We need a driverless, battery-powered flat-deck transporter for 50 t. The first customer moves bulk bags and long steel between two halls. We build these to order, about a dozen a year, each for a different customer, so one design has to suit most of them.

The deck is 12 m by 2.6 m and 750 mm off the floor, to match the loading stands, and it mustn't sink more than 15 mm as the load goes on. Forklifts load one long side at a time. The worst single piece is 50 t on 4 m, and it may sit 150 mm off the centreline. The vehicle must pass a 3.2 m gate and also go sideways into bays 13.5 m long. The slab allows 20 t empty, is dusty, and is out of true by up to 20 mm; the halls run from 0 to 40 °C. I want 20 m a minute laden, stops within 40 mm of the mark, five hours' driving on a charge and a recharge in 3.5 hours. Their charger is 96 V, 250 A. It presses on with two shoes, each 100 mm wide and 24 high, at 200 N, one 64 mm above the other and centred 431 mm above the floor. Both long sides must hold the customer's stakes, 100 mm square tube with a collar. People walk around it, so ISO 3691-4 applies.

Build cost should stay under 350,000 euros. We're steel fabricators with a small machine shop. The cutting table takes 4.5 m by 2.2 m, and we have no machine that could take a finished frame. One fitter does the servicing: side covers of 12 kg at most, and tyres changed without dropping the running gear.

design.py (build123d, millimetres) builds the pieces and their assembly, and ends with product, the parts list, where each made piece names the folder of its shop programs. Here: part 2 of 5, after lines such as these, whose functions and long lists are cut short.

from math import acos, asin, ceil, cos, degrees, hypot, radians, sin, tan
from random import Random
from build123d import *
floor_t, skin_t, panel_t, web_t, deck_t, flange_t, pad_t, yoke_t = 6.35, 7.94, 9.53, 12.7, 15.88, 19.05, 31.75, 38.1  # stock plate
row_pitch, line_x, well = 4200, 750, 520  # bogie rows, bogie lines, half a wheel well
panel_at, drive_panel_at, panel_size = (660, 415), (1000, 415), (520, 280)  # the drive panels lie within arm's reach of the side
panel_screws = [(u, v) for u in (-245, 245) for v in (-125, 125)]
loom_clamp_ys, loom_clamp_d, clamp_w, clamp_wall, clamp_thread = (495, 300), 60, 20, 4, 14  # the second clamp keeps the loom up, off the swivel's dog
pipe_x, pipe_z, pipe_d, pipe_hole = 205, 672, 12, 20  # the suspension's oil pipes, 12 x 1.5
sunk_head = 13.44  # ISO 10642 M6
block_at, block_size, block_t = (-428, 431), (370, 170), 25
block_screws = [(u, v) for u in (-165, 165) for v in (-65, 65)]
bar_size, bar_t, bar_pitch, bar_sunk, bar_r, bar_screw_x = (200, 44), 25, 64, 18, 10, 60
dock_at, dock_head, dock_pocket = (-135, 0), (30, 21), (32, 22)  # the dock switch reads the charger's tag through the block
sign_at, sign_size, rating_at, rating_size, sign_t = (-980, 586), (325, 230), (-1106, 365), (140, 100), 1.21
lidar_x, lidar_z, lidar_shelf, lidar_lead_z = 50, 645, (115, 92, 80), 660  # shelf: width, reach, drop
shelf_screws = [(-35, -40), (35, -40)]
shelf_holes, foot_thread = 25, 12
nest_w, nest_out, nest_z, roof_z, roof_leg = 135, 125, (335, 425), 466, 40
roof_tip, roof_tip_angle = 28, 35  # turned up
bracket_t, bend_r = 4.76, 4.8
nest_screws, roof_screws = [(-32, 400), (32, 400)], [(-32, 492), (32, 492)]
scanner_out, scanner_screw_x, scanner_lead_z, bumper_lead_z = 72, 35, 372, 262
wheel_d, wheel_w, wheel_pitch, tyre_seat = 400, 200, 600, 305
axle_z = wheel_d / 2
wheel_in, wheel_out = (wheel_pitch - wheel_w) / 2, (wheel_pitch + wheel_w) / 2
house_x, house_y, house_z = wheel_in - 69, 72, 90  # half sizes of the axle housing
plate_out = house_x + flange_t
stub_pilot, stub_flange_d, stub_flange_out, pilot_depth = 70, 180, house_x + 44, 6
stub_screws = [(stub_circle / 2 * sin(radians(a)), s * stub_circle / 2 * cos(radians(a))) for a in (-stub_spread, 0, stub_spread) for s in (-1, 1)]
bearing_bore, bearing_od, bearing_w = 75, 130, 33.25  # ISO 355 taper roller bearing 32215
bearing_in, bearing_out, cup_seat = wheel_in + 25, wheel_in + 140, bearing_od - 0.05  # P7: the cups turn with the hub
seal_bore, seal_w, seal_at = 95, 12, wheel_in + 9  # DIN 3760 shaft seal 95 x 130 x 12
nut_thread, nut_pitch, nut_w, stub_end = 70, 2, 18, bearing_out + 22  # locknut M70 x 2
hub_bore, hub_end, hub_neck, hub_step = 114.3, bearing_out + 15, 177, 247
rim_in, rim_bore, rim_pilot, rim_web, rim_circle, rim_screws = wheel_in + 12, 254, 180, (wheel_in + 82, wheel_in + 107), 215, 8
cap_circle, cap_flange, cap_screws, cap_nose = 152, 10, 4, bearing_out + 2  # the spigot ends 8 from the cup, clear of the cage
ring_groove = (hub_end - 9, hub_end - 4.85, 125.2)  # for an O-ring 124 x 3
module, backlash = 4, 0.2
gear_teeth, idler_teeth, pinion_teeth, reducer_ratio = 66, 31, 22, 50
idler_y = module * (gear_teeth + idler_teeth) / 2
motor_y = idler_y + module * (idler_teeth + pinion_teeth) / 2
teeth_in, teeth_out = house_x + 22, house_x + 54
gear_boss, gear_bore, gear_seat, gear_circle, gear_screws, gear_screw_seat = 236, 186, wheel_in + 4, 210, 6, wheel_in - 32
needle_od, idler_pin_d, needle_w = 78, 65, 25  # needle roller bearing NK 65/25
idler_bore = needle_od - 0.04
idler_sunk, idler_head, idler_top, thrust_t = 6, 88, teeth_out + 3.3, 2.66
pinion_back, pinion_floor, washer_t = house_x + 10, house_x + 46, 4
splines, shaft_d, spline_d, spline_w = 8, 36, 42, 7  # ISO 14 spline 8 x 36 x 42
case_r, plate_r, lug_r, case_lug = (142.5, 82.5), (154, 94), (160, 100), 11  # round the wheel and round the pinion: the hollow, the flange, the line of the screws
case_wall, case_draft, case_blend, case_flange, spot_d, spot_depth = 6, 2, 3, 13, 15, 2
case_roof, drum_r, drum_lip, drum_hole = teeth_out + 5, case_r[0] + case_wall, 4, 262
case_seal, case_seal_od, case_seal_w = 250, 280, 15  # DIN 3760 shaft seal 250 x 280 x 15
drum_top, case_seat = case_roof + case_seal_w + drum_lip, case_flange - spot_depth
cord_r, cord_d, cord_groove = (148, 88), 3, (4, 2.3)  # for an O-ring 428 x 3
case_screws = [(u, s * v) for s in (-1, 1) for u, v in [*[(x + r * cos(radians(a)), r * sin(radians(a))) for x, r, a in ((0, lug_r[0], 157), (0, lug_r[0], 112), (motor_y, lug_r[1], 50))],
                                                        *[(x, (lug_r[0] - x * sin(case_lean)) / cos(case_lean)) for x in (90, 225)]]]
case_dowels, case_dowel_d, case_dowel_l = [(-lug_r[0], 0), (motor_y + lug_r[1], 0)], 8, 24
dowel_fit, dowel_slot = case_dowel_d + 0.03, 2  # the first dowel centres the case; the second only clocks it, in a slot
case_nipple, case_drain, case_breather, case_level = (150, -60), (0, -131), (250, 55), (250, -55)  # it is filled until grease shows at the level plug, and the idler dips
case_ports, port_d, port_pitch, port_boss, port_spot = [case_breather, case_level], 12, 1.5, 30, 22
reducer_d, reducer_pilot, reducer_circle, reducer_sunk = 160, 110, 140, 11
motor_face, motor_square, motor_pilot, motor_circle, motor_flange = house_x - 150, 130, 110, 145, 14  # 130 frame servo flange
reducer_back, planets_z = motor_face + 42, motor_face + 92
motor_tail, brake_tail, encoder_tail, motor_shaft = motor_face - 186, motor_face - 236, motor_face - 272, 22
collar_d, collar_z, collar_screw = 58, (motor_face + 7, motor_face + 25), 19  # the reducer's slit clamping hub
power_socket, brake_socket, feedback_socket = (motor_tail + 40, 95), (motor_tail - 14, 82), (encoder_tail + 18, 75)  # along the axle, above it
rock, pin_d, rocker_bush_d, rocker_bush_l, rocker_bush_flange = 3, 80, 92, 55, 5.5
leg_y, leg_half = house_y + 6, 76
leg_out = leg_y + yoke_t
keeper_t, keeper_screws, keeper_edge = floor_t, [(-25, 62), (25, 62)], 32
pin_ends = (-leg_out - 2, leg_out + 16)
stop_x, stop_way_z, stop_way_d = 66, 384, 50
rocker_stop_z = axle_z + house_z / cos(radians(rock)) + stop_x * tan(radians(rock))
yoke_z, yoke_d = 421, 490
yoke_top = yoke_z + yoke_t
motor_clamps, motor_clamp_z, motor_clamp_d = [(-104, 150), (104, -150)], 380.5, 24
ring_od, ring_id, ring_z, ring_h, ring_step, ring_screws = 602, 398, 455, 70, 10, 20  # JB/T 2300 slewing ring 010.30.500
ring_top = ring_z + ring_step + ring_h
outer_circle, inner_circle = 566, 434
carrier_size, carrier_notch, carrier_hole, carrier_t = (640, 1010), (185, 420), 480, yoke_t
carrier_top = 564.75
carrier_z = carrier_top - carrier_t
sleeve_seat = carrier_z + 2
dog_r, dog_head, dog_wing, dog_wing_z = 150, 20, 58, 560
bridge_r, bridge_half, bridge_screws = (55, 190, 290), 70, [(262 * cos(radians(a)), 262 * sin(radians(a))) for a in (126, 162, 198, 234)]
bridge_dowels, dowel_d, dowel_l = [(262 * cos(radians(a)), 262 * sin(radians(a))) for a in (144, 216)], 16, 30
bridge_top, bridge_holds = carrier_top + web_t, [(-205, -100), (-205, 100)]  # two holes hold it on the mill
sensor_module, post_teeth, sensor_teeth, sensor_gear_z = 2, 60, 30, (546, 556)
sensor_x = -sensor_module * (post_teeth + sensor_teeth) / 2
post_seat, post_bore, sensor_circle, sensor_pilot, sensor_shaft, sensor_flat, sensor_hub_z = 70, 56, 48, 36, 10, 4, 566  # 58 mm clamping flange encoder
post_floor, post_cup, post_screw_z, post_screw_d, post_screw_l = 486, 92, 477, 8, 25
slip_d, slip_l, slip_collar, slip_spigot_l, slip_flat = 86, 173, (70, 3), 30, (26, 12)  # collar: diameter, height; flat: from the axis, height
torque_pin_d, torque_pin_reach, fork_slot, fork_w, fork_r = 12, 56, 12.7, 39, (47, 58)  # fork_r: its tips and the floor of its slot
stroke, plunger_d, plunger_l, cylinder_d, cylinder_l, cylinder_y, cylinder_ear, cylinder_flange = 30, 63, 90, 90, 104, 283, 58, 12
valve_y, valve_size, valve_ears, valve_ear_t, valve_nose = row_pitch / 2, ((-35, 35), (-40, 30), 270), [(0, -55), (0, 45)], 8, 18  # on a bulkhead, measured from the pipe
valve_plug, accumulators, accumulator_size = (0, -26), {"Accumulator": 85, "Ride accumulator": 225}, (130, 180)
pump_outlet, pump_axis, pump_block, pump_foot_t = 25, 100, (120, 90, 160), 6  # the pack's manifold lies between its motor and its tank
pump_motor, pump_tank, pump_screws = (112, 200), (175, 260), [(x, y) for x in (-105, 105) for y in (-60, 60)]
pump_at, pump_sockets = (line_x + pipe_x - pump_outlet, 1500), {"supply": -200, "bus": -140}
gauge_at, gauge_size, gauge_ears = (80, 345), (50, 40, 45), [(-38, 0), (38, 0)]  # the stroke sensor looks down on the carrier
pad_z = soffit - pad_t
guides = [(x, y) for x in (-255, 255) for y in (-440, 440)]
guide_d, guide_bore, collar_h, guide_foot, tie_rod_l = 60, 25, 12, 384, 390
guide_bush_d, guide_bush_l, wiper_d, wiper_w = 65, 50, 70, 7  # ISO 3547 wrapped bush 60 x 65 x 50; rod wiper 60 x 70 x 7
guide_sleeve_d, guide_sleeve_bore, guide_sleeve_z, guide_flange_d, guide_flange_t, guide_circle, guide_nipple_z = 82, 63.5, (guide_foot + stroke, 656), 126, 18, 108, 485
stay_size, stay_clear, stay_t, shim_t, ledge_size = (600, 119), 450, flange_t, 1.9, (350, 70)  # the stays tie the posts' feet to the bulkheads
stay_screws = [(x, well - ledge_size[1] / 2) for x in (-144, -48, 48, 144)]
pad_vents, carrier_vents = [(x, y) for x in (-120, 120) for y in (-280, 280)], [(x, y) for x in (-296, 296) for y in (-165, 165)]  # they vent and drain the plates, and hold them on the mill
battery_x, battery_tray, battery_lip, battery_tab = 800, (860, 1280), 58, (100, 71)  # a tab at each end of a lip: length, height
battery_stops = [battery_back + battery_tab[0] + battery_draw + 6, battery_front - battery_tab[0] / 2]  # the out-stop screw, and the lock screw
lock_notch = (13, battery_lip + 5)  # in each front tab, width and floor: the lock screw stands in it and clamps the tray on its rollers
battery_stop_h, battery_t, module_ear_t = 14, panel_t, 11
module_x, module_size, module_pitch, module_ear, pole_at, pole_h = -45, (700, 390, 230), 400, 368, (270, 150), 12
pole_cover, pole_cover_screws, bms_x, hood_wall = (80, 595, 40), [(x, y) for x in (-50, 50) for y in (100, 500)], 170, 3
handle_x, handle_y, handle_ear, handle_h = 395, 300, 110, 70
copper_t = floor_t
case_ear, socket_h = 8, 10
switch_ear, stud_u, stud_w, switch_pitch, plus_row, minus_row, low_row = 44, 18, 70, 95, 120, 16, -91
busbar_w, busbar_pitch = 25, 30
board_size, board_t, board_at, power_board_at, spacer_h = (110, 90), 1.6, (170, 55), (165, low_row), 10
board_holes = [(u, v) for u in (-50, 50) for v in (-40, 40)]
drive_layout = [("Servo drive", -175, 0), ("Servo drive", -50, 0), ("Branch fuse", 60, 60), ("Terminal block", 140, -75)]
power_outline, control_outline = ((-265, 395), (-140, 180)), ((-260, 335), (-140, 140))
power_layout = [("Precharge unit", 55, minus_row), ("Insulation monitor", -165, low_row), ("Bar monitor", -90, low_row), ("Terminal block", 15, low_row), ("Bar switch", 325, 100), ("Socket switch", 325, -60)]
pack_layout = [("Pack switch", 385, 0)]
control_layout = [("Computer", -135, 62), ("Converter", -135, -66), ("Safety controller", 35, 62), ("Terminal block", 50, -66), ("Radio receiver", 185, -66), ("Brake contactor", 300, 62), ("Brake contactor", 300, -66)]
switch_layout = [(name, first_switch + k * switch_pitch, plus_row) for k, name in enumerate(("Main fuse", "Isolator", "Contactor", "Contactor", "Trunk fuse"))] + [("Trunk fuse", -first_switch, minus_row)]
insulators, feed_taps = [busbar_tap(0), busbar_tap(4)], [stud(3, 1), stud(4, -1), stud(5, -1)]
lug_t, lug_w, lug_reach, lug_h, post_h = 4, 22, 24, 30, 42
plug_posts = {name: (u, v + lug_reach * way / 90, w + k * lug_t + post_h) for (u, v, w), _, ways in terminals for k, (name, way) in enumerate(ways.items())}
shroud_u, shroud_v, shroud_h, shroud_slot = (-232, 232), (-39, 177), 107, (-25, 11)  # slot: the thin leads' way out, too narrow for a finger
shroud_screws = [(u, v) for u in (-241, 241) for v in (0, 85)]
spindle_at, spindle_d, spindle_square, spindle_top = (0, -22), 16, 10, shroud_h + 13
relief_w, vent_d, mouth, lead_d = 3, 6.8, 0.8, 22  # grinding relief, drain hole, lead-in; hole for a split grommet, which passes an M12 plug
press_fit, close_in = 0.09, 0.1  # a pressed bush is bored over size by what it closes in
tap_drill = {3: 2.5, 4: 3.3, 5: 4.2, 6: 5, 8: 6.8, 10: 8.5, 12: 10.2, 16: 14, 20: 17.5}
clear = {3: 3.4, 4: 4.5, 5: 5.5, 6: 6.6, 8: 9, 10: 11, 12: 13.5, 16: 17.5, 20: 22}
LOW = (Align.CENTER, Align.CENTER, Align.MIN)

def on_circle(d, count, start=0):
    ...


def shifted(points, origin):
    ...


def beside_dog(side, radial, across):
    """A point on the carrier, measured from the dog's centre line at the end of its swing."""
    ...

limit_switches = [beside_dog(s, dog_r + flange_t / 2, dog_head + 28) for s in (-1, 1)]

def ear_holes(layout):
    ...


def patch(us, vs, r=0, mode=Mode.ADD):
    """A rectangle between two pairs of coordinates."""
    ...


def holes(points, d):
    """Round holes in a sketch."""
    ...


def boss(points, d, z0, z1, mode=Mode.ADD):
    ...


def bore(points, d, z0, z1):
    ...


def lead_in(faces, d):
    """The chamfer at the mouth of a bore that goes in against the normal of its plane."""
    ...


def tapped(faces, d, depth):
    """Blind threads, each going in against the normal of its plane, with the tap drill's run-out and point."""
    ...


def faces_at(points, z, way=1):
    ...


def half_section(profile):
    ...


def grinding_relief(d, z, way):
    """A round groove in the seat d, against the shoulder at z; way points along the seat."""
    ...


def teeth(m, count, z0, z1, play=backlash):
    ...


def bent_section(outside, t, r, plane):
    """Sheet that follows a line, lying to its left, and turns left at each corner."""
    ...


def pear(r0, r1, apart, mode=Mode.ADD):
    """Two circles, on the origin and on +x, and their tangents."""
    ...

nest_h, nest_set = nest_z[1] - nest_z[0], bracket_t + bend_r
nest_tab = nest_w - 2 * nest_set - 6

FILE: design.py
def make_scanner_nest():
    """A tray, open toward -y, with its back on y = 0."""
    half = nest_w / 2
    with BuildPart() as nest:
        extrude(bent_section([(-half, nest_h), (-half, 0), (half, 0), (half, nest_h)], bracket_t, bend_r, Plane.XZ.offset(nest_set + 3)), nest_out - nest_set - 3, dir=(0, -1, 0))
        extrude(bent_section([(-20, 0), (0, 0), (0, nest_h)], bracket_t, bend_r, Plane.YZ), nest_tab / 2, both=True)
        bore([(s * scanner_screw_x, -scanner_out) for s in (-1, 1)], clear[5], 0, bracket_t)
        with BuildSketch(Plane.XZ):
            for points, d in ((nest_screws, clear[8]), ([(0, scanner_lead_z)], lead_d + 6)):
                with Locations(*shifted(points, (0, -nest_z[0]))):
                    Circle(d / 2)
        extrude(amount=bracket_t, mode=Mode.SUBTRACT)
    return nest.part


def angle_bracket(w, reach, leg, flat_holes, leg_holes, tip=0):
    """A flat on z = 0 that reaches toward -y, and a leg that stands on y = 0."""
    turned_up = [(-reach - tip * cos(radians(roof_tip_angle)), tip * sin(radians(roof_tip_angle)))] if tip else []
    with BuildPart() as bracket:
        extrude(bent_section([*turned_up, (-reach, 0), (0, 0), (0, leg)], bracket_t, bend_r, Plane.YZ), w / 2, both=True)
        fillet(bracket.edges().filter_by(lambda e: abs(e.length - bracket_t) < 0.01 and e.geom_type == GeomType.LINE).group_by(Axis.Y)[0], 12)
        if flat_holes:
            bore(flat_holes, clear[5], 0, bracket_t)
        with BuildSketch(Plane.XZ):
            with Locations(*leg_holes):
                Circle(clear[6] / 2)
        extrude(amount=bracket_t, mode=Mode.SUBTRACT)
    return bracket.part


roof = (nest_w, nest_out, roof_leg, [], shifted(roof_screws, (0, -roof_z)), roof_tip)
lidar_out = 48
lidar_bracket = (*lidar_shelf, [(s * shelf_holes, -lidar_out) for s in (-1, 1)], [(u, -v) for u, v in shelf_screws])


def make_scanner_roof():
    return angle_bracket(*roof)


def make_lidar_shelf():
    return angle_bracket(*lidar_bracket)


def make_instruction_plate():
    with BuildPart() as sign:
        with BuildSketch():
            RectangleRounded(*sign_size, 6)
        extrude(amount=sign_t)
    return sign.part


def make_rating_plate():
    with BuildPart() as sign:
        with BuildSketch():
            RectangleRounded(*rating_size, 6)
        extrude(amount=sign_t)
    return sign.part


bars = [(0, -bar_pitch / 2), (0, bar_pitch / 2)]
bar_screws = [(-bar_screw_x, 0), (bar_screw_x, 0)]
bar_holes = [p for bar in bars for p in shifted(bar_screws, bar)]
block_r, block_floor, bar_play, bar_thread, lug_window = 12, block_t - bar_sunk, 0.4, 16, (lug_reach + 32, 32)
sleeve_hole, sleeve_flange_d, sleeve_flange_t = 16, 22, 4
sleeve_profile = [(clear[8], 0), (sleeve_hole - 0.2, 0, 0.5), (sleeve_hole - 0.2, block_floor), (sleeve_flange_d, block_floor), (sleeve_flange_d, block_floor + sleeve_flange_t), (clear[8], block_floor + sleeve_flange_t)]


def make_charging_block():
    with BuildPart() as block:
        with BuildSketch():
            RectangleRounded(*block_size, block_r)
            holes(block_screws + bar_holes, sleeve_hole)
            with Locations(*shifted(bars, (lug_reach / 2, 0))):
                SlotOverall(*lug_window, mode=Mode.SUBTRACT)  # the lug lies straight on the copper
        extrude(amount=block_t)
        with BuildSketch(Plane.XY.offset(block_t)):
            with Locations(*bars):
                RectangleRounded(bar_size[0] + bar_play, bar_size[1] + bar_play, bar_r)
        extrude(amount=-bar_sunk, mode=Mode.SUBTRACT)
        bore(block_screws, sleeve_flange_d + 1, block_floor, block_t)
        bore([dock_at], dock_pocket[0], 0, dock_pocket[1])
    return block.part


def make_block_sleeve():
    """It takes a screw's preload past the acetal, which would creep."""
    with BuildPart() as sleeve:
        revolve(half_section(sleeve_profile), Axis.Z)
    return sleeve.part


def make_charging_bar():
    with BuildPart() as bar:
        with BuildSketch():
            RectangleRounded(*bar_size, bar_r)
        extrude(amount=bar_t)
        tapped(faces_at([*bar_screws, (0, 0)], 0, -1), 8, bar_thread)
    return bar.part


# ---- Battery and panels
module_ears = [(-module_ear, -120), (module_ear, 120)]
module_ys = (-module_pitch, 0, module_pitch)
module_screws = [p for y in module_ys for p in shifted(module_ears, (module_x, y))]
handle_screws = [(handle_x, s * handle_y + k * handle_ear) for s in (-1, 1) for k in (-1, 1)]
tray_taps = {8: module_screws + handle_screws, 5: ear_holes(pack_layout)}
battery_bend_r = 12.7


def make_battery_tray():
    half, low = battery_tray[1] / 2, battery_tray[0] / 2 - battery_tab[0]
    with BuildPart() as tray:
        extrude(bent_section([(-half, battery_tab[1]), (-half, 0), (half, 0), (half, battery_tab[1])], battery_t, battery_bend_r, Plane.YZ), battery_tray[0] / 2, both=True)
        with BuildSketch(Plane.XZ):  # between the tabs the lips pass under the out-stop screws
            patch((-low, low), (battery_lip, battery_tab[1]))
            patch([battery_stops[1] - battery_x + s * lock_notch[0] / 2 for s in (-1, 1)], (lock_notch[1], battery_tab[1]))
        extrude(amount=half, both=True, mode=Mode.SUBTRACT)
        for d, points in tray_taps.items():
            bore(points, d, 0, battery_t)
    return tray.part


def make_minus_cover():
    """One half of the hood over a pack's poles and links; the lug's sleeved barrel leaves by the notch."""
    w, run, h = pole_cover
    with BuildPart() as hood:
        with BuildSketch():
            patch((-w / 2, w / 2), (0, run))
        extrude(amount=h)
        fillet(hood.edges().group_by(Axis.Z)[-1].filter_by(Axis.Y), hood_wall)
        with BuildSketch():
            with Locations(*pole_cover_screws):
                RectangleRounded(26, 20, 4)
            holes(pole_cover_screws, clear[5])
        extrude(amount=4)
        with BuildSketch():
            patch((hood_wall - w / 2, w / 2 - hood_wall), (0, run - hood_wall))
        extrude(amount=h - hood_wall, mode=Mode.SUBTRACT)
        with Locations((w / 2, module_pitch + pole_at[1], 0)):
            Box(4 * hood_wall, lug_w + 1, pole_h + lug_w + 0.5, align=LOW, mode=Mode.SUBTRACT)
    return hood.part


def make_plus_cover():
    with BuildPart() as hood:
        add(make_minus_cover())
        mirror(about=Plane.XZ, mode=Mode.REPLACE)
    return hood.part


def copper_link(apart, w, d):
    with BuildPart() as link:
        with BuildSketch():
            SlotCenterToCenter(apart, w)
            holes([(-apart / 2, 0), (apart / 2, 0)], d)
        extrude(amount=copper_t)
    return link.part


def make_battery_link():
    return copper_link(module_pitch - 2 * pole_at[1], 40, clear[12])


def make_switch_link():
    return copper_link(switch_pitch - 2 * stud_u, busbar_w, clear[8])


def make_busbar():
    with BuildPart() as bar:
        with BuildSketch():
            with Locations((2 * busbar_pitch, 0)):
                SlotCenterToCenter(4 * busbar_pitch, busbar_w)
            holes([(k * busbar_pitch, 0) for k in range(5)], clear[8])
        extrude(amount=copper_t)
    return bar.part


def make_feed_bar():
    """From the second contactor to both trunk fuses."""
    with BuildPart() as bar:
        with BuildSketch():
            for a, b in zip(feed_taps, feed_taps[1:]):
                SlotCenterPoint(((a[0] + b[0]) / 2, (a[1] + b[1]) / 2), b, busbar_w)
            holes(feed_taps, clear[8])
        extrude(amount=copper_t)
    return bar.part


isolator_at = shifted([spindle_at], switch_layout[1][1:])[0]


def make_shroud():
    within = lambda ends: (ends[0] + hood_wall, ends[1] - hood_wall)
    with BuildPart() as shroud:
        with BuildSketch():
            patch(shroud_u, shroud_v, 2 * hood_wall)
        extrude(amount=shroud_h)
        fillet(shroud.edges().group_by(Axis.Z)[-1], hood_wall)
        with BuildSketch():
            with Locations(*shroud_screws):
                RectangleRounded(22, 20, 4)
                SlotCenterToCenter(2, clear[5], mode=Mode.SUBTRACT)  # the long print shrinks unevenly
        extrude(amount=4)
        with BuildSketch():
            patch(within(shroud_u), within(shroud_v), hood_wall)
        extrude(amount=shroud_h - hood_wall, mode=Mode.SUBTRACT)
        bore([at[:2] for at in plug_posts.values()], lug_w + 1, stud_w, shroud_h)
        bore([isolator_at], spindle_d + 2, stud_w, shroud_h)
        with Locations((shroud_slot[0], shroud_v[0], 0)):
            Box(shroud_slot[1], 4 * hood_wall, shroud_h - 2 * hood_wall, align=LOW, mode=Mode.SUBTRACT)
        with BuildSketch(Plane.XZ):  # vents in the upper and lower wall
            with GridLocations(20, 0, 21, 1):
                with Locations((0, 28)):
                    SlotOverall(32, 4, rotation=90)
        extrude(amount=shroud_v[1], both=True, mode=Mode.SUBTRACT)
    return shroud.part


drive_taps = {5: ear_holes(drive_layout), 3: shifted(board_holes, board_at)}
power_taps = {5: ear_holes(power_layout + switch_layout) + shroud_screws, 8: insulators, 3: shifted(board_holes, power_board_at)}
control_taps = {5: ear_holes(control_layout), 3: shifted(board_holes, board_at)}


def mounting_panel(taps, outline=[(-size / 2, size / 2) for size in panel_size]):
    with BuildPart() as panel:
        with BuildSketch():
            patch(*outline, 10)
            holes(panel_screws, clear[8] + 1)
            for d, points in taps.items():
                holes(points, d)
        extrude(amount=panel_t)
    return panel.part


def make_drive_panel():
    return mounting_panel(drive_taps)


def make_power_panel():
    return mounting_panel(power_taps, power_outline)


def make_control_panel():
    return mounting_panel(control_taps, control_outline)


def make_node_board():
    with BuildPart() as board:
        with BuildSketch():
            Rectangle(*board_size)
            holes(board_holes, 3.2)
        extrude(amount=board_t)
    return board.part


# ---- Wheel and drive pieces. Their z runs along the axle, from the middle of the bogie.
O = [(0, 0)]
cone_seat = bearing_bore - 0.02  # g6: the cones stand still, and slide when they are set
stub_profile = [(0, house_x - pilot_depth + 1), (stub_pilot - 0.03, house_x - pilot_depth + 1, 1), (stub_pilot - 0.03, plate_out), (stub_flange_d, plate_out, 1), (stub_flange_d, stub_flange_out, 1),
                (100, stub_flange_out, 4), (100, wheel_in), (seal_bore, wheel_in), (seal_bore, bearing_in, 2), (cone_seat, bearing_in), (cone_seat, bearing_out - 2, 1), (nut_thread, bearing_out - 2), (nut_thread, stub_end, 1.5), (0, stub_end)]
nut_relief = (bearing_out - 2, bearing_out + 4, nut_thread - 3)


def make_stub_axle():
    with BuildPart() as stub:
        revolve(half_section(stub_profile), Axis.Z)
        revolve(half_section([(nut_relief[2], nut_relief[0]), (nut_thread, nut_relief[0]), (nut_thread, nut_relief[1]), (nut_relief[2], nut_relief[1])]), Axis.Z, mode=Mode.SUBTRACT)
        grinding_relief(seal_bore, wheel_in, 1)
        grinding_relief(cone_seat, bearing_in, 1)
        bore(stub_screws, clear[16], plate_out, stub_flange_out)
    return stub.part


hub_nose, seal_land = teeth_out + 1, drum_top + 1  # the case's seal rides up a ramp of 15 degrees onto its ground land
hub_profile = [(gear_boss, hub_nose, 0.5), (case_seal, hub_nose, 0.5), (case_seal, seal_land), (hub_step, seal_land + 6), (hub_step, rim_web[0], 1), (rim_pilot - 0.06, rim_web[0]), (rim_pilot - 0.06, rim_web[1]),
               (hub_neck, rim_web[1] + 6), (hub_neck, hub_end, 1), (cup_seat, hub_end, 1.5), (cup_seat, bearing_out - bearing_w), (hub_bore, bearing_out - bearing_w), (hub_bore, bearing_in + bearing_w),
               (cup_seat, bearing_in + bearing_w), (cup_seat, gear_seat, 1), (gear_boss, gear_seat)]
gear_thread, cap_thread, rim_thread = 28, 16, 30
rim_holes = on_circle(rim_circle, rim_screws, 22.5)


def make_wheel_hub():
    with BuildPart() as hub:
        revolve(half_section(hub_profile), Axis.Z)
        tapped(faces_at(on_circle(gear_circle, gear_screws), gear_seat, -1), 12, gear_thread)
        tapped(faces_at(on_circle(cap_circle, cap_screws, 45), hub_end), 8, cap_thread)
        tapped(faces_at(rim_holes, rim_web[0]), 16, rim_thread)
    return hub.part


rim_profile = [(rim_bore, rim_in, 2), (tyre_seat + 0.08, rim_in, 1), (tyre_seat + 0.08, wheel_out, 2), (rim_bore + 20, wheel_out), (rim_bore, rim_web[1]), (rim_pilot, rim_web[1], 1), (rim_pilot, rim_web[0], 2), (rim_bore, rim_web[0])]
tyre_knurl = (rim_in + 10, rim_in + 70)  # a straight knurl on the seat carries the torque into the tyre's band


def make_wheel_rim():
    with BuildPart() as rim:
        revolve(half_section(rim_profile), Axis.Z)
        bore(rim_holes, clear[16], *rim_web)
    return rim.part


cap_top = stub_end + 10
cap_profile = [(108, cap_nose), (cup_seat - 0.1, cap_nose, 1), (cup_seat - 0.1, hub_end), (176, hub_end, 0.5), (176, hub_end + cap_flange, 1), (124, hub_end + cap_flange), (124, cap_top, 3), (0, cap_top), (0, cap_top - 6), (108, cap_top - 6)]


def make_hub_cap():
    z0, z1, root = ring_groove
    with BuildPart() as cap:
        revolve(half_section(cap_profile), Axis.Z)
        revolve(half_section([(root, z0), (bearing_od, z0), (bearing_od, z1), (root, z1)]), Axis.Z, mode=Mode.SUBTRACT)
        bore(on_circle(cap_circle, cap_screws, 45), clear[8], hub_end, hub_end + cap_flange)
    return cap.part


def make_wheel_gear():
    with BuildPart() as gear:
        teeth(module, gear_teeth, teeth_in, teeth_out)
        revolve(half_section([(0, teeth_out), (gear_boss - 0.05, teeth_out), (gear_boss - 0.05, gear_seat, 0.8), (0, gear_seat)]), Axis.Z)
        grinding_relief(gear_boss - 0.05, teeth_out, 1)
        bore(O, gear_bore, teeth_in, gear_seat)
        bore(on_circle(gear_circle, gear_screws), clear[12], teeth_in, gear_seat)
        bore(on_circle(gear_circle, gear_screws), 20, teeth_in, gear_screw_seat)
    return gear.part


def lead_in_bore(d, z0, z1, c=0.8):
    revolve(half_section([(0, z0), (d + 2 * c, z0), (d, z0 + c), (d, z1 - c), (d + 2 * c, z1), (0, z1)]), Axis.Z, mode=Mode.SUBTRACT)


def make_idler():
    with BuildPart() as gear:
        teeth(module, idler_teeth, teeth_in, teeth_out)
        lead_in_bore(idler_bore, teeth_in, teeth_out)
    return gear.part


def make_thrust_washer():
    with BuildPart() as washer:
        boss(O, idler_head + 2, 0, thrust_t)
        bore(O, idler_pin_d + 0.4, 0, thrust_t)
    return washer.part


# An M20 screw draws the pin's foot onto the floor of its seat: the joint opens at 1.5 kN m, and both meshes at peak torque give 1.
idler_pin_profile = [(20, plate_out - idler_sunk), (idler_pin_d - 0.03, plate_out - idler_sunk, 1), (idler_pin_d - 0.03, teeth_out + 0.3), (idler_head, teeth_out + 0.3), (idler_head, idler_top, 0.5), (20, idler_top)]
grease_thread = 8


def make_idler_pin():
    with BuildPart() as pin:
        revolve(half_section(idler_pin_profile), Axis.Z)
        grinding_relief(*idler_pin_profile[2], -1)
    return pin.part


def spline_outline(d, w):
    """Straight-sided splines out to d; their roots lie inside the round that centres them."""
    root = w / 2 / tan(radians(180 / splines)) + 1
    corners = [(root, -w / 2), (d / 2, -w / 2), (d / 2, w / 2), (root, w / 2)]
    turns = [radians(360 * k / splines) for k in range(splines)]
    return [(u * cos(a) - v * sin(a), u * sin(a) + v * cos(a)) for a in turns for u, v in corners]


pinion_hub, pinion_recess = 64, 54


def make_pinion():
    with BuildPart() as gear:
        teeth(module, pinion_teeth, teeth_in - 1, teeth_out + 1)
        boss(O, pinion_hub, pinion_back, teeth_in - 1)
        lead_in_bore(shaft_d, pinion_back, pinion_floor)
        bore(O, pinion_recess, pinion_floor, teeth_out + 1)
        with BuildSketch(Plane.XY.offset(pinion_back)):
            Polygon(*spline_outline(spline_d, spline_w), align=None)
        extrude(amount=pinion_floor - pinion_back, mode=Mode.SUBTRACT)
    return gear.part


def make_pinion_washer():
    with BuildPart() as washer:
        boss(O, 50.8, 0, washer_t)
        bore(O, clear[10], 0, washer_t)
    return washer.part


reducer_screws = shifted(on_circle(reducer_circle, 4, 45), (motor_y, 0))


def case_outline():
    """The gear plate and the case's flange: a lug at each screw and dowel."""
    lugs = case_screws + case_dowels
    with BuildSketch() as outline:
        pear(*plate_r, motor_y)
        with Locations(*lugs):
            Circle(case_lug)
        fillet(outline.vertices().filter_by(lambda v: any(abs(hypot(v.X - x, v.Y - y) - case_lug) < 0.01 for x, y in lugs)), 8)
    return outline.sketch


def make_gear_plate():
    with BuildPart() as plate:
        with BuildSketch():
            add(case_outline())
            holes(O, stub_pilot)
            holes(stub_screws, clear[16])
            holes([(idler_y, 0)], clear[20])
            holes([case_nipple], 8)
            holes([(motor_y, 0)], reducer_pilot)
            holes(reducer_screws, clear[10])
            holes(case_screws, 8)
            holes(case_dowels, case_dowel_d - 0.03)
            holes([case_drain], port_d)
        extrude(amount=flange_t)
        bore(reducer_screws, 18, flange_t - reducer_sunk, flange_t)
        lead_in(faces_at(O, flange_t), stub_pilot)
        bore([(idler_y, 0)], idler_pin_d, flange_t - idler_sunk, flange_t)
        lead_in(faces_at([(idler_y, 0)], flange_t), idler_pin_d)
    return plate.part


def edges_at(part, z):
    return part.edges().filter_by(lambda e: e.bounding_box().size.Z < 0.01 and abs(e.center().Z - z) < 0.01)


def case_outside():
    """The gear case's outer form as cast: flange, wall, the drum for the seal, and a boss at each port."""
    joint, roof, ledge = Plane.XY.offset(plate_out), case_roof + case_wall, plate_out + case_flange
    with BuildPart() as form:
        with BuildSketch(joint):
            add(case_outline())
        extrude(amount=case_flange, taper=case_draft)
        with BuildSketch(joint):
            pear(*[r + case_wall for r in case_r], motor_y)
        extrude(amount=roof - plate_out, taper=case_draft)
        fillet(edges_at(form, roof), case_wall)
        fillet(form.faces().filter_by_position(Axis.Z, ledge - 0.01, ledge + 0.01)[0].inner_wires()[0].edges(), case_blend)
        with BuildSketch(joint):
            Circle(drum_r)
        extrude(amount=drum_top - plate_out, taper=case_draft)
        fillet(edges_at(form, roof).filter_by(lambda e: hypot((e @ 0.5).X, (e @ 0.5).Y) < drum_r), case_blend)
        with BuildSketch(Plane.XY.offset(roof)):
            with Locations(*case_ports):
                Circle(port_boss / 2)
        extrude(amount=drum_top - roof, taper=case_draft)
        fillet(edges_at(form, roof).filter_by(lambda e: e.is_closed), case_blend)
        fillet(edges_at(form, drum_top), case_blend)
    return form.part


def case_hollow():
    with BuildPart() as hollow:
        with BuildSketch(Plane.XY.offset(plate_out)):
            pear(*case_r, motor_y)
        extrude(amount=case_roof - plate_out, taper=case_draft)
        fillet(edges_at(hollow, case_roof), case_blend)
    return hollow.part


def make_gear_case():
    with BuildPart() as case:
        add(case_outside())
        add(case_hollow(), mode=Mode.SUBTRACT)
        bore(O, case_seal_od, plate_out, case_roof + case_seal_w)
        bore(O, drum_hole, case_roof, drum_top)
        with BuildSketch(Plane.XY.offset(plate_out)):
            for s, mode in ((1, Mode.ADD), (-1, Mode.SUBTRACT)):
                pear(*[r + s * cord_groove[0] / 2 for r in cord_r], motor_y, mode)
        extrude(amount=cord_groove[1], mode=Mode.SUBTRACT)
        bore(case_screws, clear[8], plate_out, plate_out + case_flange)
        bore(case_screws, spot_d, plate_out + case_seat, plate_out + case_flange + case_blend)
        bore(case_dowels[:1], dowel_fit, plate_out, plate_out + case_flange)
        with BuildSketch(Plane.XY.offset(plate_out)):
            with Locations(case_dowels[1]):
                SlotCenterToCenter(dowel_slot, dowel_fit)
        extrude(amount=case_flange, mode=Mode.SUBTRACT)
        bore(case_ports, port_d, case_roof, drum_top)
        bore(case_ports, port_spot, drum_top - spot_depth, drum_top)
    return case.part


# ---- Rocker, yoke, swivel and suspension pieces
stub_thread = 25


def make_axle_housing():
    """The rocker pin runs along y."""
    with BuildPart() as housing:
        Box(2 * house_x, 2 * house_y, 2 * house_z)
        Cylinder(rocker_bush_d / 2, 2 * house_y, rotation=(90, 0, 0), mode=Mode.SUBTRACT)
        for s in (-1, 1):
            with Locations(Plane((s * house_x, 0, 0), z_dir=(s, 0, 0))):
                Hole(stub_pilot / 2, pilot_depth)
            lead_in([Plane((s * house_x, 0, 0), z_dir=(s, 0, 0))], stub_pilot)
            lead_in([Plane((0, s * house_y, 0), z_dir=(0, s, 0))], rocker_bush_d)
            tapped([Plane((s * house_x, u, v), z_dir=(s, 0, 0)) for u, v in stub_screws], 16, stub_thread)
        bore(O, tap_drill[8], -house_z, 0)
        bore(O, 8, -house_z, grease_thread + 2 - house_z)
    return housing.part


rocker_bush_profile = [(pin_d + close_in, 0, 1), (rocker_bush_d + press_fit, 0, 1), (rocker_bush_d + press_fit, rocker_bush_l), (106, rocker_bush_l), (106, rocker_bush_l + rocker_bush_flange, 0.5), (pin_d + close_in, rocker_bush_l + rocker_bush_flange, 1)]


def make_rocker_bush():
    with BuildPart() as bush:
        revolve(half_section(rocker_bush_profile), Axis.Z)
    return bush.part


pin_profile = [(0, pin_ends[0]), (pin_d - 0.08, pin_ends[0], 2), (pin_d - 0.08, pin_ends[1], 2), (0, pin_ends[1])]
keeper_slot, keeper_floor = (leg_out - 0.2, leg_out + keeper_t + 0.4), keeper_edge - 0.8

def make_rocker_pin():
    with BuildPart() as pin:
        revolve(half_section(pin_profile), Axis.Z)
        with BuildSketch(Plane.YZ):
            patch((keeper_floor, pin_d), keeper_slot, 0.762)
        extrude(amount=pin_d, both=True, mode=Mode.SUBTRACT)
    return pin.part


def make_keeper_plate():
    with BuildPart() as keeper:
        with BuildSketch():
            patch((-44, 44), (keeper_edge, keeper_screws[0][1] + 16), 4)
            holes(keeper_screws, clear[10])
        extrude(amount=keeper_t)
    return keeper.part


def make_yoke_leg():
    with BuildPart() as leg:
        with BuildSketch():
            Circle(leg_half)
            patch((-leg_half, leg_half), (0, yoke_z - axle_z))
            holes(O, pin_d)
            holes(keeper_screws, 10)
        extrude(amount=yoke_t)
        lead_in(faces_at(O, yoke_t), pin_d)
    return leg.part


def make_rocker_stop():
    """It stands between the legs, over one edge of the axle housing; one motor's cables pass through it."""
    with BuildPart() as stop:
        with BuildSketch():
            patch((-leg_y, leg_y), (rocker_stop_z, yoke_z))
            holes([(0, stop_way_z)], stop_way_d)
        extrude(amount=flange_t)
    return stop.part


inner_ring_screws, outer_ring_screws = on_circle(inner_circle, ring_screws, 9), on_circle(outer_circle, ring_screws, 9)
yoke_drains = on_circle(260, 4, 45)


def make_yoke_plate():
    with BuildPart() as plate:
        boss(O, yoke_d, 0, ring_z - yoke_z)
        boss(O, ring_id - 0.1, 0, yoke_t)
        bore(O, post_seat, 0, yoke_t)
        lead_in(faces_at(O, yoke_t), post_seat)
        bore(inner_ring_screws, 16, 0, yoke_t)
        bore(yoke_drains, vent_d, 0, yoke_t)
        tapped(faces_at(motor_clamps, 0, -1), 8, clamp_thread)
    return plate.part


def make_swivel_dog():
    """The wings pass under the limit switches; the head meets the bridge."""
    with BuildPart() as dog:
        with BuildSketch():
            patch((-dog_wing, dog_wing), (yoke_top, dog_wing_z))
            patch((-dog_head, dog_head), (dog_wing_z, bridge_top))
        extrude(amount=flange_t)
    return dog.part


post_d, post_foot = 104, yoke_z + 1
post_knurl = (post_foot + 4, yoke_top - 10)  # aluminium in steel: the knurl holds it in the cold


def make_gear_post():
    with BuildPart() as post:
        teeth(sensor_module, post_teeth, *sensor_gear_z, 0.1)
        revolve(half_section([(0, post_foot), (post_seat + 0.07, post_foot, 1), (post_seat + 0.07, yoke_top), (post_d, yoke_top), (post_d, sensor_gear_z[0]), (0, sensor_gear_z[0])]), Axis.Z)
        lead_in_bore(post_bore, post_foot, post_floor, 2)
        bore(O, post_cup, post_floor, sensor_gear_z[1])
        lead_in(faces_at(O, sensor_gear_z[1]), post_cup)
        with Locations(Plane((0, 0, post_screw_z), z_dir=(1, 0, 0))):
            Cylinder(post_screw_d / 2, post_d, align=LOW, mode=Mode.SUBTRACT)
    return post.part


sensor_hub_d, set_screw_z = 24, (sensor_gear_z[1] + sensor_hub_z) / 2


def make_sensor_pinion():
    with BuildPart() as gear:
        teeth(sensor_module, sensor_teeth, *sensor_gear_z, 0.1)
        boss(O, sensor_hub_d, sensor_gear_z[1], sensor_hub_z)
        lead_in_bore(sensor_shaft, sensor_gear_z[0], sensor_hub_z, 0.5)
        with Locations(Plane((0, 0, set_screw_z), z_dir=(1, 0, 0))):
            Cylinder(2, sensor_hub_d, align=LOW, mode=Mode.SUBTRACT)
    return gear.part


encoder_threads = on_circle(sensor_circle, 3, 60)
sensor_screws = shifted(encoder_threads, (sensor_x, 0))


def make_sensor_bridge():
    """Its two inner edges are the swivel's hard stops; two dowels take their blow, and fix the centres of the encoder's gears. Its nose is the slip ring's fork."""
    with BuildPart() as bridge:
        with BuildSketch():
            with BuildLine():
                tips = [(-bridge_r[2] * cos(radians(bridge_half)), s * bridge_r[2] * sin(radians(bridge_half))) for s in (-1, 1)]
                Polyline(tips[0], *[beside_dog(s, bridge_r[k], dog_head) for s, k in ((-1, 1), (-1, 0), (1, 0), (1, 1))], tips[1])
                ThreePointArc(tips[0], (-bridge_r[2], 0), tips[1])
            make_face()
            patch((sensor_x, -fork_r[0]), (-fork_w / 2, fork_w / 2))
            patch((-fork_r[1], 0), (-fork_slot / 2, fork_slot / 2), mode=Mode.SUBTRACT)
            holes(bridge_screws, clear[12])
            holes(bridge_dowels, dowel_d + 0.03)
            holes([(sensor_x, 0)], sensor_pilot + 0.03)
            holes(sensor_screws, clear[4])
            holes(limit_switches, 18)
            holes(bridge_holds, vent_d)
        extrude(amount=web_t)
    return bridge.part


sleeve_screws, sleeve_spot = on_circle(guide_circle, 4, 45), guide_flange_d + 8
carrier_screws = [p for at in guides for p in shifted(sleeve_screws, at)]


def make_carrier():
    with BuildPart() as carrier:
        with BuildSketch():
            RectangleRounded(*carrier_size, 30)
            for s in (-1, 1):  # the notches pass the stays' ledges
                patch((-carrier_notch[0], carrier_notch[0]), (s * carrier_notch[1], s * carrier_size[1]), 40, Mode.SUBTRACT)
            holes(O, carrier_hole)
            holes(guides, guide_sleeve_d)
            holes(outer_ring_screws, 16)
            holes(bridge_screws + carrier_screws, 12)
            holes(bridge_dowels, dowel_d - 0.03)
            holes(carrier_vents, vent_d)
        extrude(amount=carrier_t)
        bore(O, ring_od + 0.2, 0, ring_top - carrier_z)
        bore(guides, sleeve_spot, 0, sleeve_seat - carrier_z)
        lead_in(faces_at(guides, sleeve_seat - carrier_z, -1), guide_sleeve_d)
    return carrier.part


# A bush at each end, 178 apart, with a grease chamber between them and a wiper outside each.
sleeve_low, sleeve_high = guide_sleeve_z
guide_flange_z, bush_depth = sleeve_seat - guide_flange_t, wiper_w + guide_bush_l
guide_sleeve_profile = [(wiper_d, sleeve_low, 0.5), (guide_sleeve_d, sleeve_low, 0.5), (guide_sleeve_d, guide_flange_z), (guide_flange_d, guide_flange_z), (guide_flange_d, sleeve_seat, 0.5),
                        (guide_sleeve_d - 0.05, sleeve_seat), (guide_sleeve_d - 0.05, sleeve_high, 1), (wiper_d, sleeve_high, 0.5), (wiper_d, sleeve_high - wiper_w), (guide_bush_d, sleeve_high - wiper_w, 0.8),
                        (guide_bush_d, sleeve_high - bush_depth), (guide_sleeve_bore, sleeve_high - bush_depth), (guide_sleeve_bore, sleeve_low + bush_depth), (guide_bush_d, sleeve_low + bush_depth),
                        (guide_bush_d, sleeve_low + wiper_w, 0.8), (wiper_d, sleeve_low + wiper_w)]


def make_guide_sleeve():
    with BuildPart() as sleeve:
        revolve(half_section(guide_sleeve_profile), Axis.Z)
        bore(sleeve_screws, clear[12], guide_flange_z, sleeve_seat)
        with Locations(Plane((0, 0, guide_nipple_z), z_dir=(1, 0, 0))):
            Cylinder(4, guide_sleeve_d, align=LOW, mode=Mode.SUBTRACT)
    return sleeve.part


# A post hangs in its sleeve by its collar while the bogie is lifted in. It floats 2.5 on its tie rod and bears on a narrow land,
# so the sleeves set it before the nut is tightened, and the welded pad needs no machining.
guide_profile = [(guide_bore, guide_foot), (guide_d - 0.1, guide_foot, 2), (guide_d - 0.1, pad_z - collar_h), (75, pad_z - collar_h), (75, pad_z - 2, 1), (50, pad_z - 2), (46, pad_z), (guide_bore, pad_z)]


def make_guide_post():
    with BuildPart() as post:
        revolve(half_section(guide_profile), Axis.Z)
        grinding_relief(*guide_profile[2], -1)
    return post.part


stay_posts = [(x, y) for x, y in guides if y > 0]


def make_post_stay():
    with BuildPart() as stay:
        with BuildSketch() as outline:
            patch((-stay_size[0] / 2, stay_size[0] / 2), (well - 6 - stay_size[1], well - 6), 20)
            Circle(stay_clear, mode=Mode.SUBTRACT)
            fillet(outline.vertices().filter_by(lambda v: abs(hypot(v.X, v.Y) - stay_clear) < 0.01 and abs(v.X) > 1), 8)
            holes(stay_posts, clear[20])
            holes(stay_screws, clear[16] + 1)  # wide, to take up the frame's welding tolerance
        extrude(amount=stay_t)
    return stay.part


def make_stay_shim():
    """Its thickness is chosen to suit the welded ledge."""
    with BuildPart() as shim:
        with BuildSketch():
            patch((-ledge_size[0] / 2, ledge_size[0] / 2), (well - ledge_size[1], well - 6), 4)
            holes(stay_screws, clear[16] + 1)
        extrude(amount=shim_t)
    return shim.part


# ---- Bought pieces
cap_heads = {3: (5.5, 2.5), 4: (7, 3), 5: (8.5, 4), 6: (10, 5), 8: (13, 6), 10: (16, 8), 12: (18, 10), 16: (24, 14), 20: (30, 17)}  # head, key
button_heads = {5: (9.5, 2.75, 3), 6: (10.5, 3.3, 4), 10: (17.5, 5.5, 6)}  # head, its height, key


def key_socket(across, top, depth):
    with BuildSketch(Plane.XY.offset(top)) as hexagon:
        RegularPolygon(across / 2, 6, major_radius=False)
    extrude(hexagon.sketch, -depth, mode=Mode.SUBTRACT)


def make_cap_screw(d, shank):
    # The edge breaks at head and tip are left off
    head, key = cap_heads[d]
    with BuildPart() as screw:
        revolve(half_section([(0, -shank), (d, -shank), (d, 0), (head, 0), (head, d), (0, d)]), Axis.Z)
        key_socket(key, d, 0.55 * d)
    return screw.part


def make_button_screw(d, shank):
    head, h, key = button_heads[d]
    with BuildPart() as screw:
        revolve(half_section([(0, -shank), (d, -shank, 0.6), (d, 0), (head, 0), (head, 0.15 * h), (0.9 * head, 0.45 * h), (0.55 * head, h), (0, h)]), Axis.Z)
        key_socket(key, h, 0.6 * h)
    return screw.part


def make_sunk_screw(d, run):
    """The top of its head lies on z = 0."""
    with BuildPart() as screw:
        revolve(half_section([(0, -run), (d, -run), (d, (d - sunk_head) / 2), (sunk_head, 0), (0, 0)]), Axis.Z)
        key_socket(4, 0, 2.6)
    return screw.part


def make_nylon_nut():
    with BuildPart() as nut:
        with BuildSketch():
            RegularPolygon(6.5, 6, major_radius=False)
        extrude(amount=6.8)
        revolve(half_section([(0, 6.8), (12.2, 6.8), (10.4, 9.2), (0, 9.2)]), Axis.Z)
        bore(O, 8, 0, 9.2)
    return nut.part


def make_tie_rod():
    return round_unit([(0, -tie_rod_l), (20, -tie_rod_l, 1.5), (20, 0, 1.5), (0, 0)])


def make_nut(d, across, h):
    with BuildPart() as nut:
        with BuildSketch():
            RegularPolygon(across / 2, 6, major_radius=False)
        extrude(amount=h)
        bore(O, d, 0, h)
    return nut.part


def make_set_screw(d, run):
    with BuildPart() as screw:
        revolve(half_section([(0, -run), (d, -run, d / 8), (d, 0), (0, 0)]), Axis.Z)
        key_socket(d / 2, 0, 0.75 * d)
    return screw.part


def round_unit(profile):
    with BuildPart() as unit:
        revolve(half_section(profile), Axis.Z)
    return unit.part


def make_tyre():
    band = tyre_seat + 16
    return round_unit([(tyre_seat, wheel_in, 1), (band, wheel_in), (wheel_d, wheel_in + 8, 5), (wheel_d, wheel_out - 8, 5), (band, wheel_out), (tyre_seat, wheel_out, 1)])


def make_bearing_cone():
    return round_unit([(bearing_bore, 0, 1.5), (100, 0), (100, 4), (118.9, 6.25), (106.07, 31), (bearing_bore, 31, 1)])


def make_bearing_cup():
    return round_unit([(119, 6.25), (bearing_od, 6.25), (bearing_od, bearing_w, 1.5), (105, bearing_w)])


def make_hub_seal():
    return round_unit([(seal_bore + 4, 0), (bearing_od, 0), (bearing_od, seal_w, 0.8), (bearing_od - 6, seal_w), (bearing_od - 6, 3), (seal_bore + 10, 3), (seal_bore + 6, 10), (seal_bore, 8)])


def make_case_seal():
    """Its back lies on z = 0, and its lip faces the grease."""
    d, od, w = case_seal, case_seal_od, case_seal_w
    return round_unit([(d + 4, 0), (od, 0, 0.8), (od, w), (od - 6, w), (od - 6, 3), (d + 12, 3), (d + 8, w - 2), (d, w - 4)])


def make_case_ring():
    # As it lies in its groove; the cord's round section is drawn as an octagon
    with BuildPart() as ring:
        with BuildSketch(mode=Mode.PRIVATE) as line:
            pear(*cord_r, motor_y)
        path = line.wire()
        with BuildSketch(Plane(path @ 0, z_dir=path % 0)):
            RegularPolygon(cord_d / 2, 8, major_radius=False, rotation=22.5)
        sweep(path=path)
    return ring.part


def hexagon_fitting(profile, across, h):
    with BuildPart() as fitting:
        revolve(half_section(profile), Axis.Z)
        with BuildSketch():
            RegularPolygon(across / 2, 6, major_radius=False)
        extrude(amount=h)
    return fitting.part


plug_thread = [(0, 0), (0, -12), (port_d, -12, 1), (port_d, 0)]


def make_case_plug():
    return hexagon_fitting(plug_thread, 17, 9)


def make_breather():
    return hexagon_fitting([*plug_thread[1:], (12, 10), (16, 10), (16, 18, 2), (0, 18)], 17, 7)


def make_needle_bearing():
    return round_unit([(idler_pin_d + 0.02, -needle_w / 2, 1), (needle_od, -needle_w / 2, 0.6), (needle_od, needle_w / 2, 0.6), (idler_pin_d + 0.02, needle_w / 2, 1)])


def make_guide_bush():
    return round_unit([(guide_d + 0.08, 0, 0.6), (guide_bush_d, 0, 0.3), (guide_bush_d, guide_bush_l, 0.3), (guide_d + 0.08, guide_bush_l, 0.6)])


def make_guide_wiper():
    return round_unit([(guide_d - 0.1, 0), (wiper_d, 0), (wiper_d, wiper_w, 0.5), (guide_d + 5, wiper_w), (guide_d + 5, 3), (guide_d - 0.1, 1)])


def make_dowel(d, run):
    return round_unit([(0, 0), (d, 0, 0.1 * d), (d, run, 0.1 * d), (0, run)])


def make_locknut():
    with BuildPart() as nut:
        revolve(half_section([(nut_thread, 0, 1), (92, 0, 3), (92, nut_w, 1), (nut_thread, nut_w, 1)]), Axis.Z)
        with PolarLocations(46, 4):
            Box(7, 8, nut_w, align=LOW, mode=Mode.SUBTRACT)
    return nut.part


def make_cap_ring():
    # The cord's round section is drawn as an octagon
    with BuildPart() as ring:
        with BuildSketch(Plane.XZ):
            with Locations((127.6 / 2, 0)):
                RegularPolygon(cord_d / 2, 8, major_radius=False, rotation=22.5)
        revolve(axis=Axis.Z)
    return ring.part


def make_grease_nipple():
    with BuildPart() as nipple:
        revolve(half_section([(0, -6), (8, -6, 0.6), (8, 0), (4.5, 0), (4.5, 7), (6.5, 9), (4.5, 12), (0, 12)]), Axis.Z)
        with BuildSketch():
            RegularPolygon(4.5, 6, major_radius=False)
        extrude(amount=4)
    return nipple.part


motor_screws = on_circle(motor_circle, 4, 45)


def make_reducer():
    with BuildPart() as case:
        revolve(half_section([(0, pinion_back - 2), (reducer_pilot - 0.04, pinion_back - 2, 1), (reducer_pilot - 0.04, house_x), (reducer_d, house_x, 2), (reducer_d, reducer_back, 4), (0, reducer_back)]), Axis.Z)
        with BuildSketch(Plane.XY.offset(reducer_back)):
            RectangleRounded(motor_square, motor_square, 10)
        extrude(amount=motor_face - reducer_back)
        for d, z0, z1 in ((50.1, planets_z, pinion_back), (120.2, planets_z - 30.2, planets_z + 10.2), (40.1, motor_face, planets_z), (motor_pilot, motor_face, motor_face + 6)):
            bore(O, d, z0, z1)
        bore(on_circle(reducer_circle, 4, 45), 10, house_x - 22, house_x)
        bore(motor_screws, 8, motor_face, motor_face + 20)
        bore(O, collar_d + 12, motor_face, collar_z[1] + 4)
        with Locations(Plane((collar_screw, 0, sum(collar_z) / 2), z_dir=(0, -1, 0))):
            Cylinder(5.5, motor_square, align=LOW, mode=Mode.SUBTRACT)  # for the key of the clamp screw
    return case.part


def make_reducer_output():
    with BuildPart() as shaft:
        revolve(half_section([(0, planets_z - 30), (120, planets_z - 30), (120, planets_z + 10), (50, planets_z + 10), (50, pinion_back), (shaft_d - 0.02, pinion_back), (shaft_d - 0.02, pinion_floor - 0.5, 1), (0, pinion_floor - 0.5)]), Axis.Z)
        with BuildSketch(Plane.XY.offset(pinion_back + 1)):
            Polygon(*spline_outline(spline_d - 0.6, spline_w - 0.1), align=None)
        extrude(amount=pinion_floor - pinion_back - 3)
        bore(O, 10, pinion_floor - 24, pinion_floor)
    return shaft.part


collar_seat = 9


def make_reducer_input():
    z0, z1 = collar_z
    with BuildPart() as hub:
        revolve(half_section([(0, planets_z - 30.5), (40, planets_z - 30.5), (40, z1), (collar_d, z1), (collar_d, z0), (motor_shaft, z0, 0.8), (motor_shaft, motor_face + 52), (0, motor_face + 52)]), Axis.Z)
        with BuildSketch(Plane.XY.offset(z0)):
            patch((0, collar_d), (-1, 1))
        extrude(amount=z1 - z0 + 14, mode=Mode.SUBTRACT)
        for y, d, way in ((0, 6, 1), (0, clear[6], -1), (-collar_seat, 11, -1)):
            with Locations(Plane((collar_screw, y, (z0 + z1) / 2), z_dir=(0, way, 0))):
                Cylinder(d / 2, collar_d, align=LOW, mode=Mode.SUBTRACT)
    return hub.part


def make_reducer_plug():
    return round_unit([(0, -8), (11, -8, 1), (11, 0), (15, 0), (15, 2, 0.6), (0, 2)])


def top_socket(place, d):
    with Locations(Plane((0, 0, place[0]), z_dir=(0, 1, 0))):
        Cylinder(d / 2, place[1], align=LOW)


def make_motor():
    with BuildPart() as motor:
        with BuildSketch(Plane.XY.offset(motor_face)):
            RectangleRounded(motor_square, motor_square, 10)
            holes(motor_screws, clear[8])
        extrude(amount=-motor_flange)
        with BuildSketch(Plane.XY.offset(motor_face - motor_flange)):
            RegularPolygon(63, 8, major_radius=False, rotation=22.5)
        extrude(amount=motor_tail - motor_face + motor_flange)
        boss(O, motor_pilot - 0.04, motor_face, motor_face + 5)
        top_socket(power_socket, 28)
        bore(O, motor_shaft + 0.1, motor_tail, motor_face + 5)
        bore(O, 71, motor_tail + 15.8, motor_face - 27.8)
    return motor.part


def make_motor_rotor():
    return round_unit([(0, encoder_tail + 14), (motor_shaft, encoder_tail + 14), (motor_shaft, motor_tail - 28), (96, motor_tail - 28), (96, motor_tail - 20), (motor_shaft, motor_tail - 20), (motor_shaft, motor_tail + 16),
                       (70, motor_tail + 16), (70, motor_face - 28), (motor_shaft, motor_face - 28), (motor_shaft, motor_face + 50, 1), (0, motor_face + 50)])


def make_motor_brake():
    with BuildPart() as brake:
        revolve(half_section([(0, brake_tail), (122, brake_tail, 3), (122, motor_tail), (0, motor_tail)]), Axis.Z)
        top_socket(brake_socket, 16)
        with Locations((0, -75, brake_tail + 12)):  # hand release, for towing
            Box(20, 50, 6)
        bore(O, motor_shaft + 1, brake_tail, motor_tail)
        bore(O, 98, motor_tail - 28.3, motor_tail - 19.7)
    return brake.part


def make_motor_encoder():
    with BuildPart() as encoder:
        revolve(half_section([(0, encoder_tail), (100, encoder_tail, 5), (100, brake_tail), (0, brake_tail)]), Axis.Z)
        top_socket(feedback_socket, 20)
        bore(O, motor_shaft + 1, encoder_tail + 12, brake_tail)
    return encoder.part


race_d, race_z = (ring_od + ring_id) / 2, (ring_z + ring_top) / 2


def make_inner_ring():
    with BuildPart() as ring:
        revolve(half_section([(ring_id, ring_z, 1), (race_d - 1, ring_z), (race_d - 1, race_z - 15), (race_d + 29, race_z), (race_d - 1, race_z + 15), (race_d - 1, ring_z + ring_h), (ring_id, ring_z + ring_h, 1)]), Axis.Z)
        bore(inner_ring_screws, 18, ring_z, ring_top)
    return ring.part


def make_outer_ring():
    with BuildPart() as ring:
        revolve(half_section([(race_d + 1, ring_z + ring_step), (ring_od, ring_z + ring_step, 1), (ring_od, ring_top, 0.5), (race_d + 1, ring_top), (race_d + 1, race_z + 14.1), (race_d + 29.2, race_z), (race_d + 1, race_z - 14.1)]), Axis.Z)
        bore(outer_ring_screws, 18, ring_z, ring_top)
    return ring.part


def make_cylinder():
    """It hangs from z = 0, with its port toward +x."""
    with BuildPart() as barrel:
        revolve(half_section([(0, 0), (cylinder_d, 0), (cylinder_d, -cylinder_l, 2), (0, -cylinder_l)]), Axis.Z)
        with BuildSketch():
            SlotCenterToCenter(2 * cylinder_ear, 32, rotation=90)
            holes([(0, -cylinder_ear), (0, cylinder_ear)], clear[10])
        extrude(amount=-cylinder_flange)
        with Locations(Plane((0, 0, pipe_z - pad_z), z_dir=(1, 0, 0))):
            Cylinder(11, cylinder_d / 2 + 22, align=LOW)
        bore(O, plunger_d + 0.1, -cylinder_l, carrier_top + plunger_l + stroke + 2 - pad_z)
    return barrel.part


def make_plunger():
    return round_unit([(0, 0), (plunger_d, 0, 2), (plunger_d, plunger_l, 1), (0, plunger_l)])


def make_valve_block():
    """The pipe runs through it along z, from the middle bogie behind its bulkhead to the corner bogie."""
    xs, ys, run = valve_size
    with BuildPart() as block:
        with BuildSketch():
            patch(xs, ys)
        extrude(amount=run)
        with BuildSketch():
            patch((-13, 13), (valve_ears[0][1] - 11, valve_ears[1][1] + 11), 6)
            holes(valve_ears, clear[8])
        extrude(amount=valve_ear_t)
        boss(O, pipe_hole - 1, -web_t - valve_nose, run + valve_nose)
        boss([valve_plug], 16, run, run + socket_h)
        boss([(24, -26)], 16, run, run + 30)  # test and bleed coupling
        for s, z, d, out in ((1, 40, 38, 65), (1, 100, 22, 35), (-1, 35, 22, 55), (-1, 95, 22, 55)):  # solenoid, relief valve, pressure sensors
            with Locations(Plane((xs[s > 0], 0, z), z_dir=(s, 0, 0))):
                Cylinder(d / 2, out, align=LOW)
        with Locations(*[Plane((0, ys[0], z), z_dir=(0, -1, 0)) for z in accumulators.values()]):
            Hole(11, 16)
    return block.part


def make_accumulator():
    d, h = accumulator_size
    with BuildPart() as vessel:
        revolve(half_section([(0, 18), (d - 90, 18), (d - 26, 31), (d, 63), (d, h - 59), (d - 26, h - 27), (d - 90, h - 14), (0, h - 14)]), Axis.Z)  # its domed ends are drawn as cones
        boss(O, 28, h - 14, h)
        add(hexagon_fitting([(0, 0), (0, -14), (22, -14, 1), (22, 0)], 32, 18))
    return vessel.part


pump_port_z, pump_socket_z = pump_block[2] + 20, pump_axis + pump_motor[0] / 2 + 40


def make_power_pack():
    """It stands on z = 0, with its motor toward -y and its outlets and plugs on top."""
    w, run, h = pump_block
    with BuildPart() as pack:
        with BuildSketch():
            RectangleRounded(2 * pump_screws[-1][0] + 30, 2 * pump_screws[-1][1] + 30, 10)
            holes(pump_screws, clear[8])
        extrude(amount=pump_foot_t)
        Box(w, run, h, align=LOW)
        for (d, reach), way in ((pump_motor, -1), (pump_tank, 1)):
            with Locations(Plane((0, way * run / 2, pump_axis), z_dir=(0, way, 0))):
                add(round_unit([(0, 0), (d, 0), (d, reach, 10), (0, reach)]))
        with BuildSketch(Plane.XY.offset(pump_axis)):  # the motor's controller
            patch((-35, 35), (pump_sockets["supply"] - 25, pump_sockets["bus"] + 25), 6)
        extrude(amount=pump_socket_z - socket_h - pump_axis)
        boss([(0, y) for y in pump_sockets.values()], 18, pump_socket_z - socket_h, pump_socket_z)
        boss([(s * pump_outlet, 0) for s in (-1, 1)], 22, h, pump_port_z)
        boss([(0, run / 2 + pump_tank[1] - 50)], 45, pump_axis, pump_axis + pump_tank[0] / 2 + 25)  # filler and breather
        for s in (-1, 1):  # the levelling valves' coils
            with Locations(*[Plane((s * w / 2, y, h - 30), z_dir=(s, 0, 0)) for y in (-22, 22)]):
                Cylinder(18, 55, align=LOW)
    return pack.part


gauge_plug = (0, gauge_size[1] / 2 + 10, -20)


def make_stroke_sensor():
    """It hangs from z = 0, with its window underneath."""
    w, deep, h = gauge_size
    with BuildPart() as sensor:
        with BuildSketch():
            RectangleRounded(w, deep, 4)
        extrude(amount=-h)
        with BuildSketch():
            RectangleRounded(2 * gauge_ears[1][0] + 14, 20, 5)
            holes(gauge_ears, clear[5])
        extrude(amount=-4)
        with Locations(Plane((0, 0, gauge_plug[2]), z_dir=(0, 1, 0))):
            Cylinder(7, gauge_plug[1], align=LOW)
        bore(O, 18, -h, 1 - h)
    return sensor.part


sensor_socket_z = 38


def make_swivel_encoder():
    with BuildPart() as encoder:
        revolve(half_section([(0, -10), (sensor_pilot, -10, 0.5), (sensor_pilot, 0), (58, 0), (58, 52, 3), (0, 52)]), Axis.Z)
        with Locations(Plane((0, 0, sensor_socket_z), z_dir=(0, -1, 0))):
            Cylinder(7, 40, align=LOW)
        bore(O, sensor_shaft + 0.1, -10, 20)
        bore(O, 20.2, 9.9, 20)
        bore(encoder_threads, 4, 0, 10)
    return encoder.part


def make_encoder_shaft():
    foot = -30
    with BuildPart() as shaft:
        revolve(half_section([(0, foot), (sensor_shaft - 0.02, foot, 0.5), (sensor_shaft - 0.02, 10), (20, 10), (20, 19.9), (0, 19.9)]), Axis.Z)
        with BuildSketch(Plane.XY.offset(foot)):  # the flat for the set screw
            patch((sensor_flat, sensor_shaft), (-sensor_shaft, sensor_shaft))
        extrude(amount=18, mode=Mode.SUBTRACT)
    return shaft.part


slip_seat = post_floor + slip_collar[1]
